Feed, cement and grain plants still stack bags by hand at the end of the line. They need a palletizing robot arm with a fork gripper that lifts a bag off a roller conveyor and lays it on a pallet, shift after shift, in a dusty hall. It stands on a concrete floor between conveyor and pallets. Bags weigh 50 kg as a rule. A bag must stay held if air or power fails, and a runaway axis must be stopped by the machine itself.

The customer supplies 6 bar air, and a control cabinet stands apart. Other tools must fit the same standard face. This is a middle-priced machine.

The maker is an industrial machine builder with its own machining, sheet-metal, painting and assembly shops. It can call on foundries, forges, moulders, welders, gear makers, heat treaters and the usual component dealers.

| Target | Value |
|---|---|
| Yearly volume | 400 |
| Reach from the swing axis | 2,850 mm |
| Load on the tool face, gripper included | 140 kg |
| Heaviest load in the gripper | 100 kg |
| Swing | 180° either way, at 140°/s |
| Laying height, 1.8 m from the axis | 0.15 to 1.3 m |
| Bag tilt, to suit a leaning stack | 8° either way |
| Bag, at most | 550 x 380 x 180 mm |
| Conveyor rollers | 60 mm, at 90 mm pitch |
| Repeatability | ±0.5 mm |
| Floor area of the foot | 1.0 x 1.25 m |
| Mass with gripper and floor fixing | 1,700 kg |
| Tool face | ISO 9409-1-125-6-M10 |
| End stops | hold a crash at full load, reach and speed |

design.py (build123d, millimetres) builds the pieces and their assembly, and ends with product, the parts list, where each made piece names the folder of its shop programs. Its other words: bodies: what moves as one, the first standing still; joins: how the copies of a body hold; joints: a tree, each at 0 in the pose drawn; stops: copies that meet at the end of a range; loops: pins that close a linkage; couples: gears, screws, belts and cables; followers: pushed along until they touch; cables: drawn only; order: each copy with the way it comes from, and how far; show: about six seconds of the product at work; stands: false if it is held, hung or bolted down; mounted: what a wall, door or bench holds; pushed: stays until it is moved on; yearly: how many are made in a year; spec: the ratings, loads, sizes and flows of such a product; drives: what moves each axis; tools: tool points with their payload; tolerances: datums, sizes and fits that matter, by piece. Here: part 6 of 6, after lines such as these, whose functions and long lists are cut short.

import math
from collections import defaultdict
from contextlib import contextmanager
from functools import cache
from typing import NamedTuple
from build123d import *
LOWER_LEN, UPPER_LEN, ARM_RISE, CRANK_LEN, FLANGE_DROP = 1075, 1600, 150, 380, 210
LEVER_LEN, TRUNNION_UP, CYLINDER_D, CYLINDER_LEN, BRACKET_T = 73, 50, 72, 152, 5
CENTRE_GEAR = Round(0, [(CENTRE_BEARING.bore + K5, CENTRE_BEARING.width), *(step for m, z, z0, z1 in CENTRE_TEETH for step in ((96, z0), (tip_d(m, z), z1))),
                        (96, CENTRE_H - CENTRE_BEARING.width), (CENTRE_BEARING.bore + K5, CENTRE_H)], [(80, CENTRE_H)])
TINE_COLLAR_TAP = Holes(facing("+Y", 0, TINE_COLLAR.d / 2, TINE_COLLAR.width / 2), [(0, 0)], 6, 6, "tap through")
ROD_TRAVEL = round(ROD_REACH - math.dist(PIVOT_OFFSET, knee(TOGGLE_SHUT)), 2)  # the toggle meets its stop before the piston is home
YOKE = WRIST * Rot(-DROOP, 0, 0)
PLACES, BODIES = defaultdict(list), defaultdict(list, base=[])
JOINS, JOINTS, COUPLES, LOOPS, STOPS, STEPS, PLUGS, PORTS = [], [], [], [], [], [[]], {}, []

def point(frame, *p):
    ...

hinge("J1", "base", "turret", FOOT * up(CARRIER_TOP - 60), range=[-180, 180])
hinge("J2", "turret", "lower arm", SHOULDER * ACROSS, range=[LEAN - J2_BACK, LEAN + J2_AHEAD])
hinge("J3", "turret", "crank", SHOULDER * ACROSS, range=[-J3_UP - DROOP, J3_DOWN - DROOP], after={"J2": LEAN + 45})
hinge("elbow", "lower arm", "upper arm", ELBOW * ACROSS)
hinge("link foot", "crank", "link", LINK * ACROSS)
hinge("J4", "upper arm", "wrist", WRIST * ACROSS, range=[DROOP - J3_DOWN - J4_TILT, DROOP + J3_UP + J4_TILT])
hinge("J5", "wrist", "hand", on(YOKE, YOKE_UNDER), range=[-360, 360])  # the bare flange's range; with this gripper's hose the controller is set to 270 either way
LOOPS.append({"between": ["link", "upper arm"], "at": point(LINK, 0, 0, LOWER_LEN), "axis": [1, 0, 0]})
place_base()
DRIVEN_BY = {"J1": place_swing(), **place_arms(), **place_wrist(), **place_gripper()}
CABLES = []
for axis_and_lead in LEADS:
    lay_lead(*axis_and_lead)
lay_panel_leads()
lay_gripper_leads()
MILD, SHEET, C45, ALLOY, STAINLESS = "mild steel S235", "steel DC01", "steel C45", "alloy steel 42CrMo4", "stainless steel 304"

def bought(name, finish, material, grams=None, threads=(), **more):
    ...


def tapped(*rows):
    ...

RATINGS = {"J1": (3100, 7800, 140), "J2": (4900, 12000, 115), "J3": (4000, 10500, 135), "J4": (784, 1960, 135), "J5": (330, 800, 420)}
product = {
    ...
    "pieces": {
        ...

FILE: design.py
        "Tine nut": {"bought": "ISO4032 M12"},
        "Tine collar": bought("set collar DIN 705 A 12, stainless", "stainless steel", STAINLESS, threads=tapped(TINE_COLLAR_TAP)),
        "Collar screw": {"bought": "ISO4026 M6x8"},
        "Stud nut": {"bought": "ISO4032 M8"},
        "Tine screw": {"bought": "ISO4026 M8x8", "finish": "blackened steel"},
        "Set screw": {"bought": "ISO4026 M8x12", "finish": "blackened steel"},
        **{name: {"bought": name.replace(kind, standard), "finish": "blackened steel"} for name in PLACES
           for kind, standard in (("Screw", "ISO4762"), ("Button screw", "ISO7380"), ("Countersunk screw", "ISO10642")) if name.startswith(kind + " M")},
    },
    "bodies": dict(BODIES),
    "joins": JOINS,
    "joints": JOINTS,
    "loops": LOOPS,
    "stops": STOPS,
    "couples": COUPLES,
    "followers": [{"joint": "swing stop", "between": ["Swing stop-1", "Turret-1"], "pushed": True}],
    "drives": [*({"joint": axis, "by": DRIVEN_BY[axis], "rated": rated, "peak": peak, "speed": speed, "brake": True, **({"with": "J4"} if axis == "J5" else {})}
                 for axis, (rated, peak, speed) in RATINGS.items()),
               *({"joint": f"{jaw} rod", "by": DRIVEN_BY[jaw], "rated": 1680, "peak": 1870, "speed": 110} for jaw in ("left jaw", "right jaw")),  # at 6 bar
               {"joint": "press", "by": DRIVEN_BY["press"], "rated": 360, "peak": 480, "speed": 300}],
    "tools": [{"on": "Tool flange-1", "at": point(YOKE, 0, 0, -FLANGE_DROP), "payload_kg": 100}],  # the rating is 140 kg with the gripper; this load and the 58 kg gripper make 158
    "cables": CABLES,
    "order": STEPS[0],
    "show": [{"move": {"J1": 55, "J2": 48, "J3": 32, "J4": -32, "J5": 55}, "seconds": 1.4},
             {"move": {"left jaw rod": ROD_TRAVEL, "right jaw rod": ROD_TRAVEL, "press": 70}, "seconds": 0.6},
             {"move": {"J2": 30, "J3": 6, "J4": -6}, "seconds": 0.8},
             {"move": {"J1": -125, "J5": -125}, "seconds": 1.5},
             {"move": {"J2": 82, "J3": 26, "J4": -26}, "seconds": 0.9},
             {"move": {"left jaw rod": 0, "right jaw rod": 0, "press": 0}, "seconds": 0.6},
             {"move": {"J1": 0, "J2": 0, "J3": 0, "J4": 0, "J5": 0}, "seconds": 1.4}],
    "tolerances": {"together": [["Floor plate", "Base"], ["Turret", "Stop block"]]},
    "stands": False,
    "mounted": ["Floor plate-1"],
    "spec": {"grams": 1213000 + 50000 + 248000,  # the arm, and estimates for gripper and floor plate
             "mates": [["Tool flange-1", "PCD 125"]],
             "flows": [{"of": "air", "bar": 6, "in": point(port, -2, 0, 0), "out": point(PLACES["Jaw cylinder"][k], 0, 0, CYLINDER_LEN - 40), "bore": 4} for k, (_, port) in enumerate(PORTS[1:4:2])]},
}
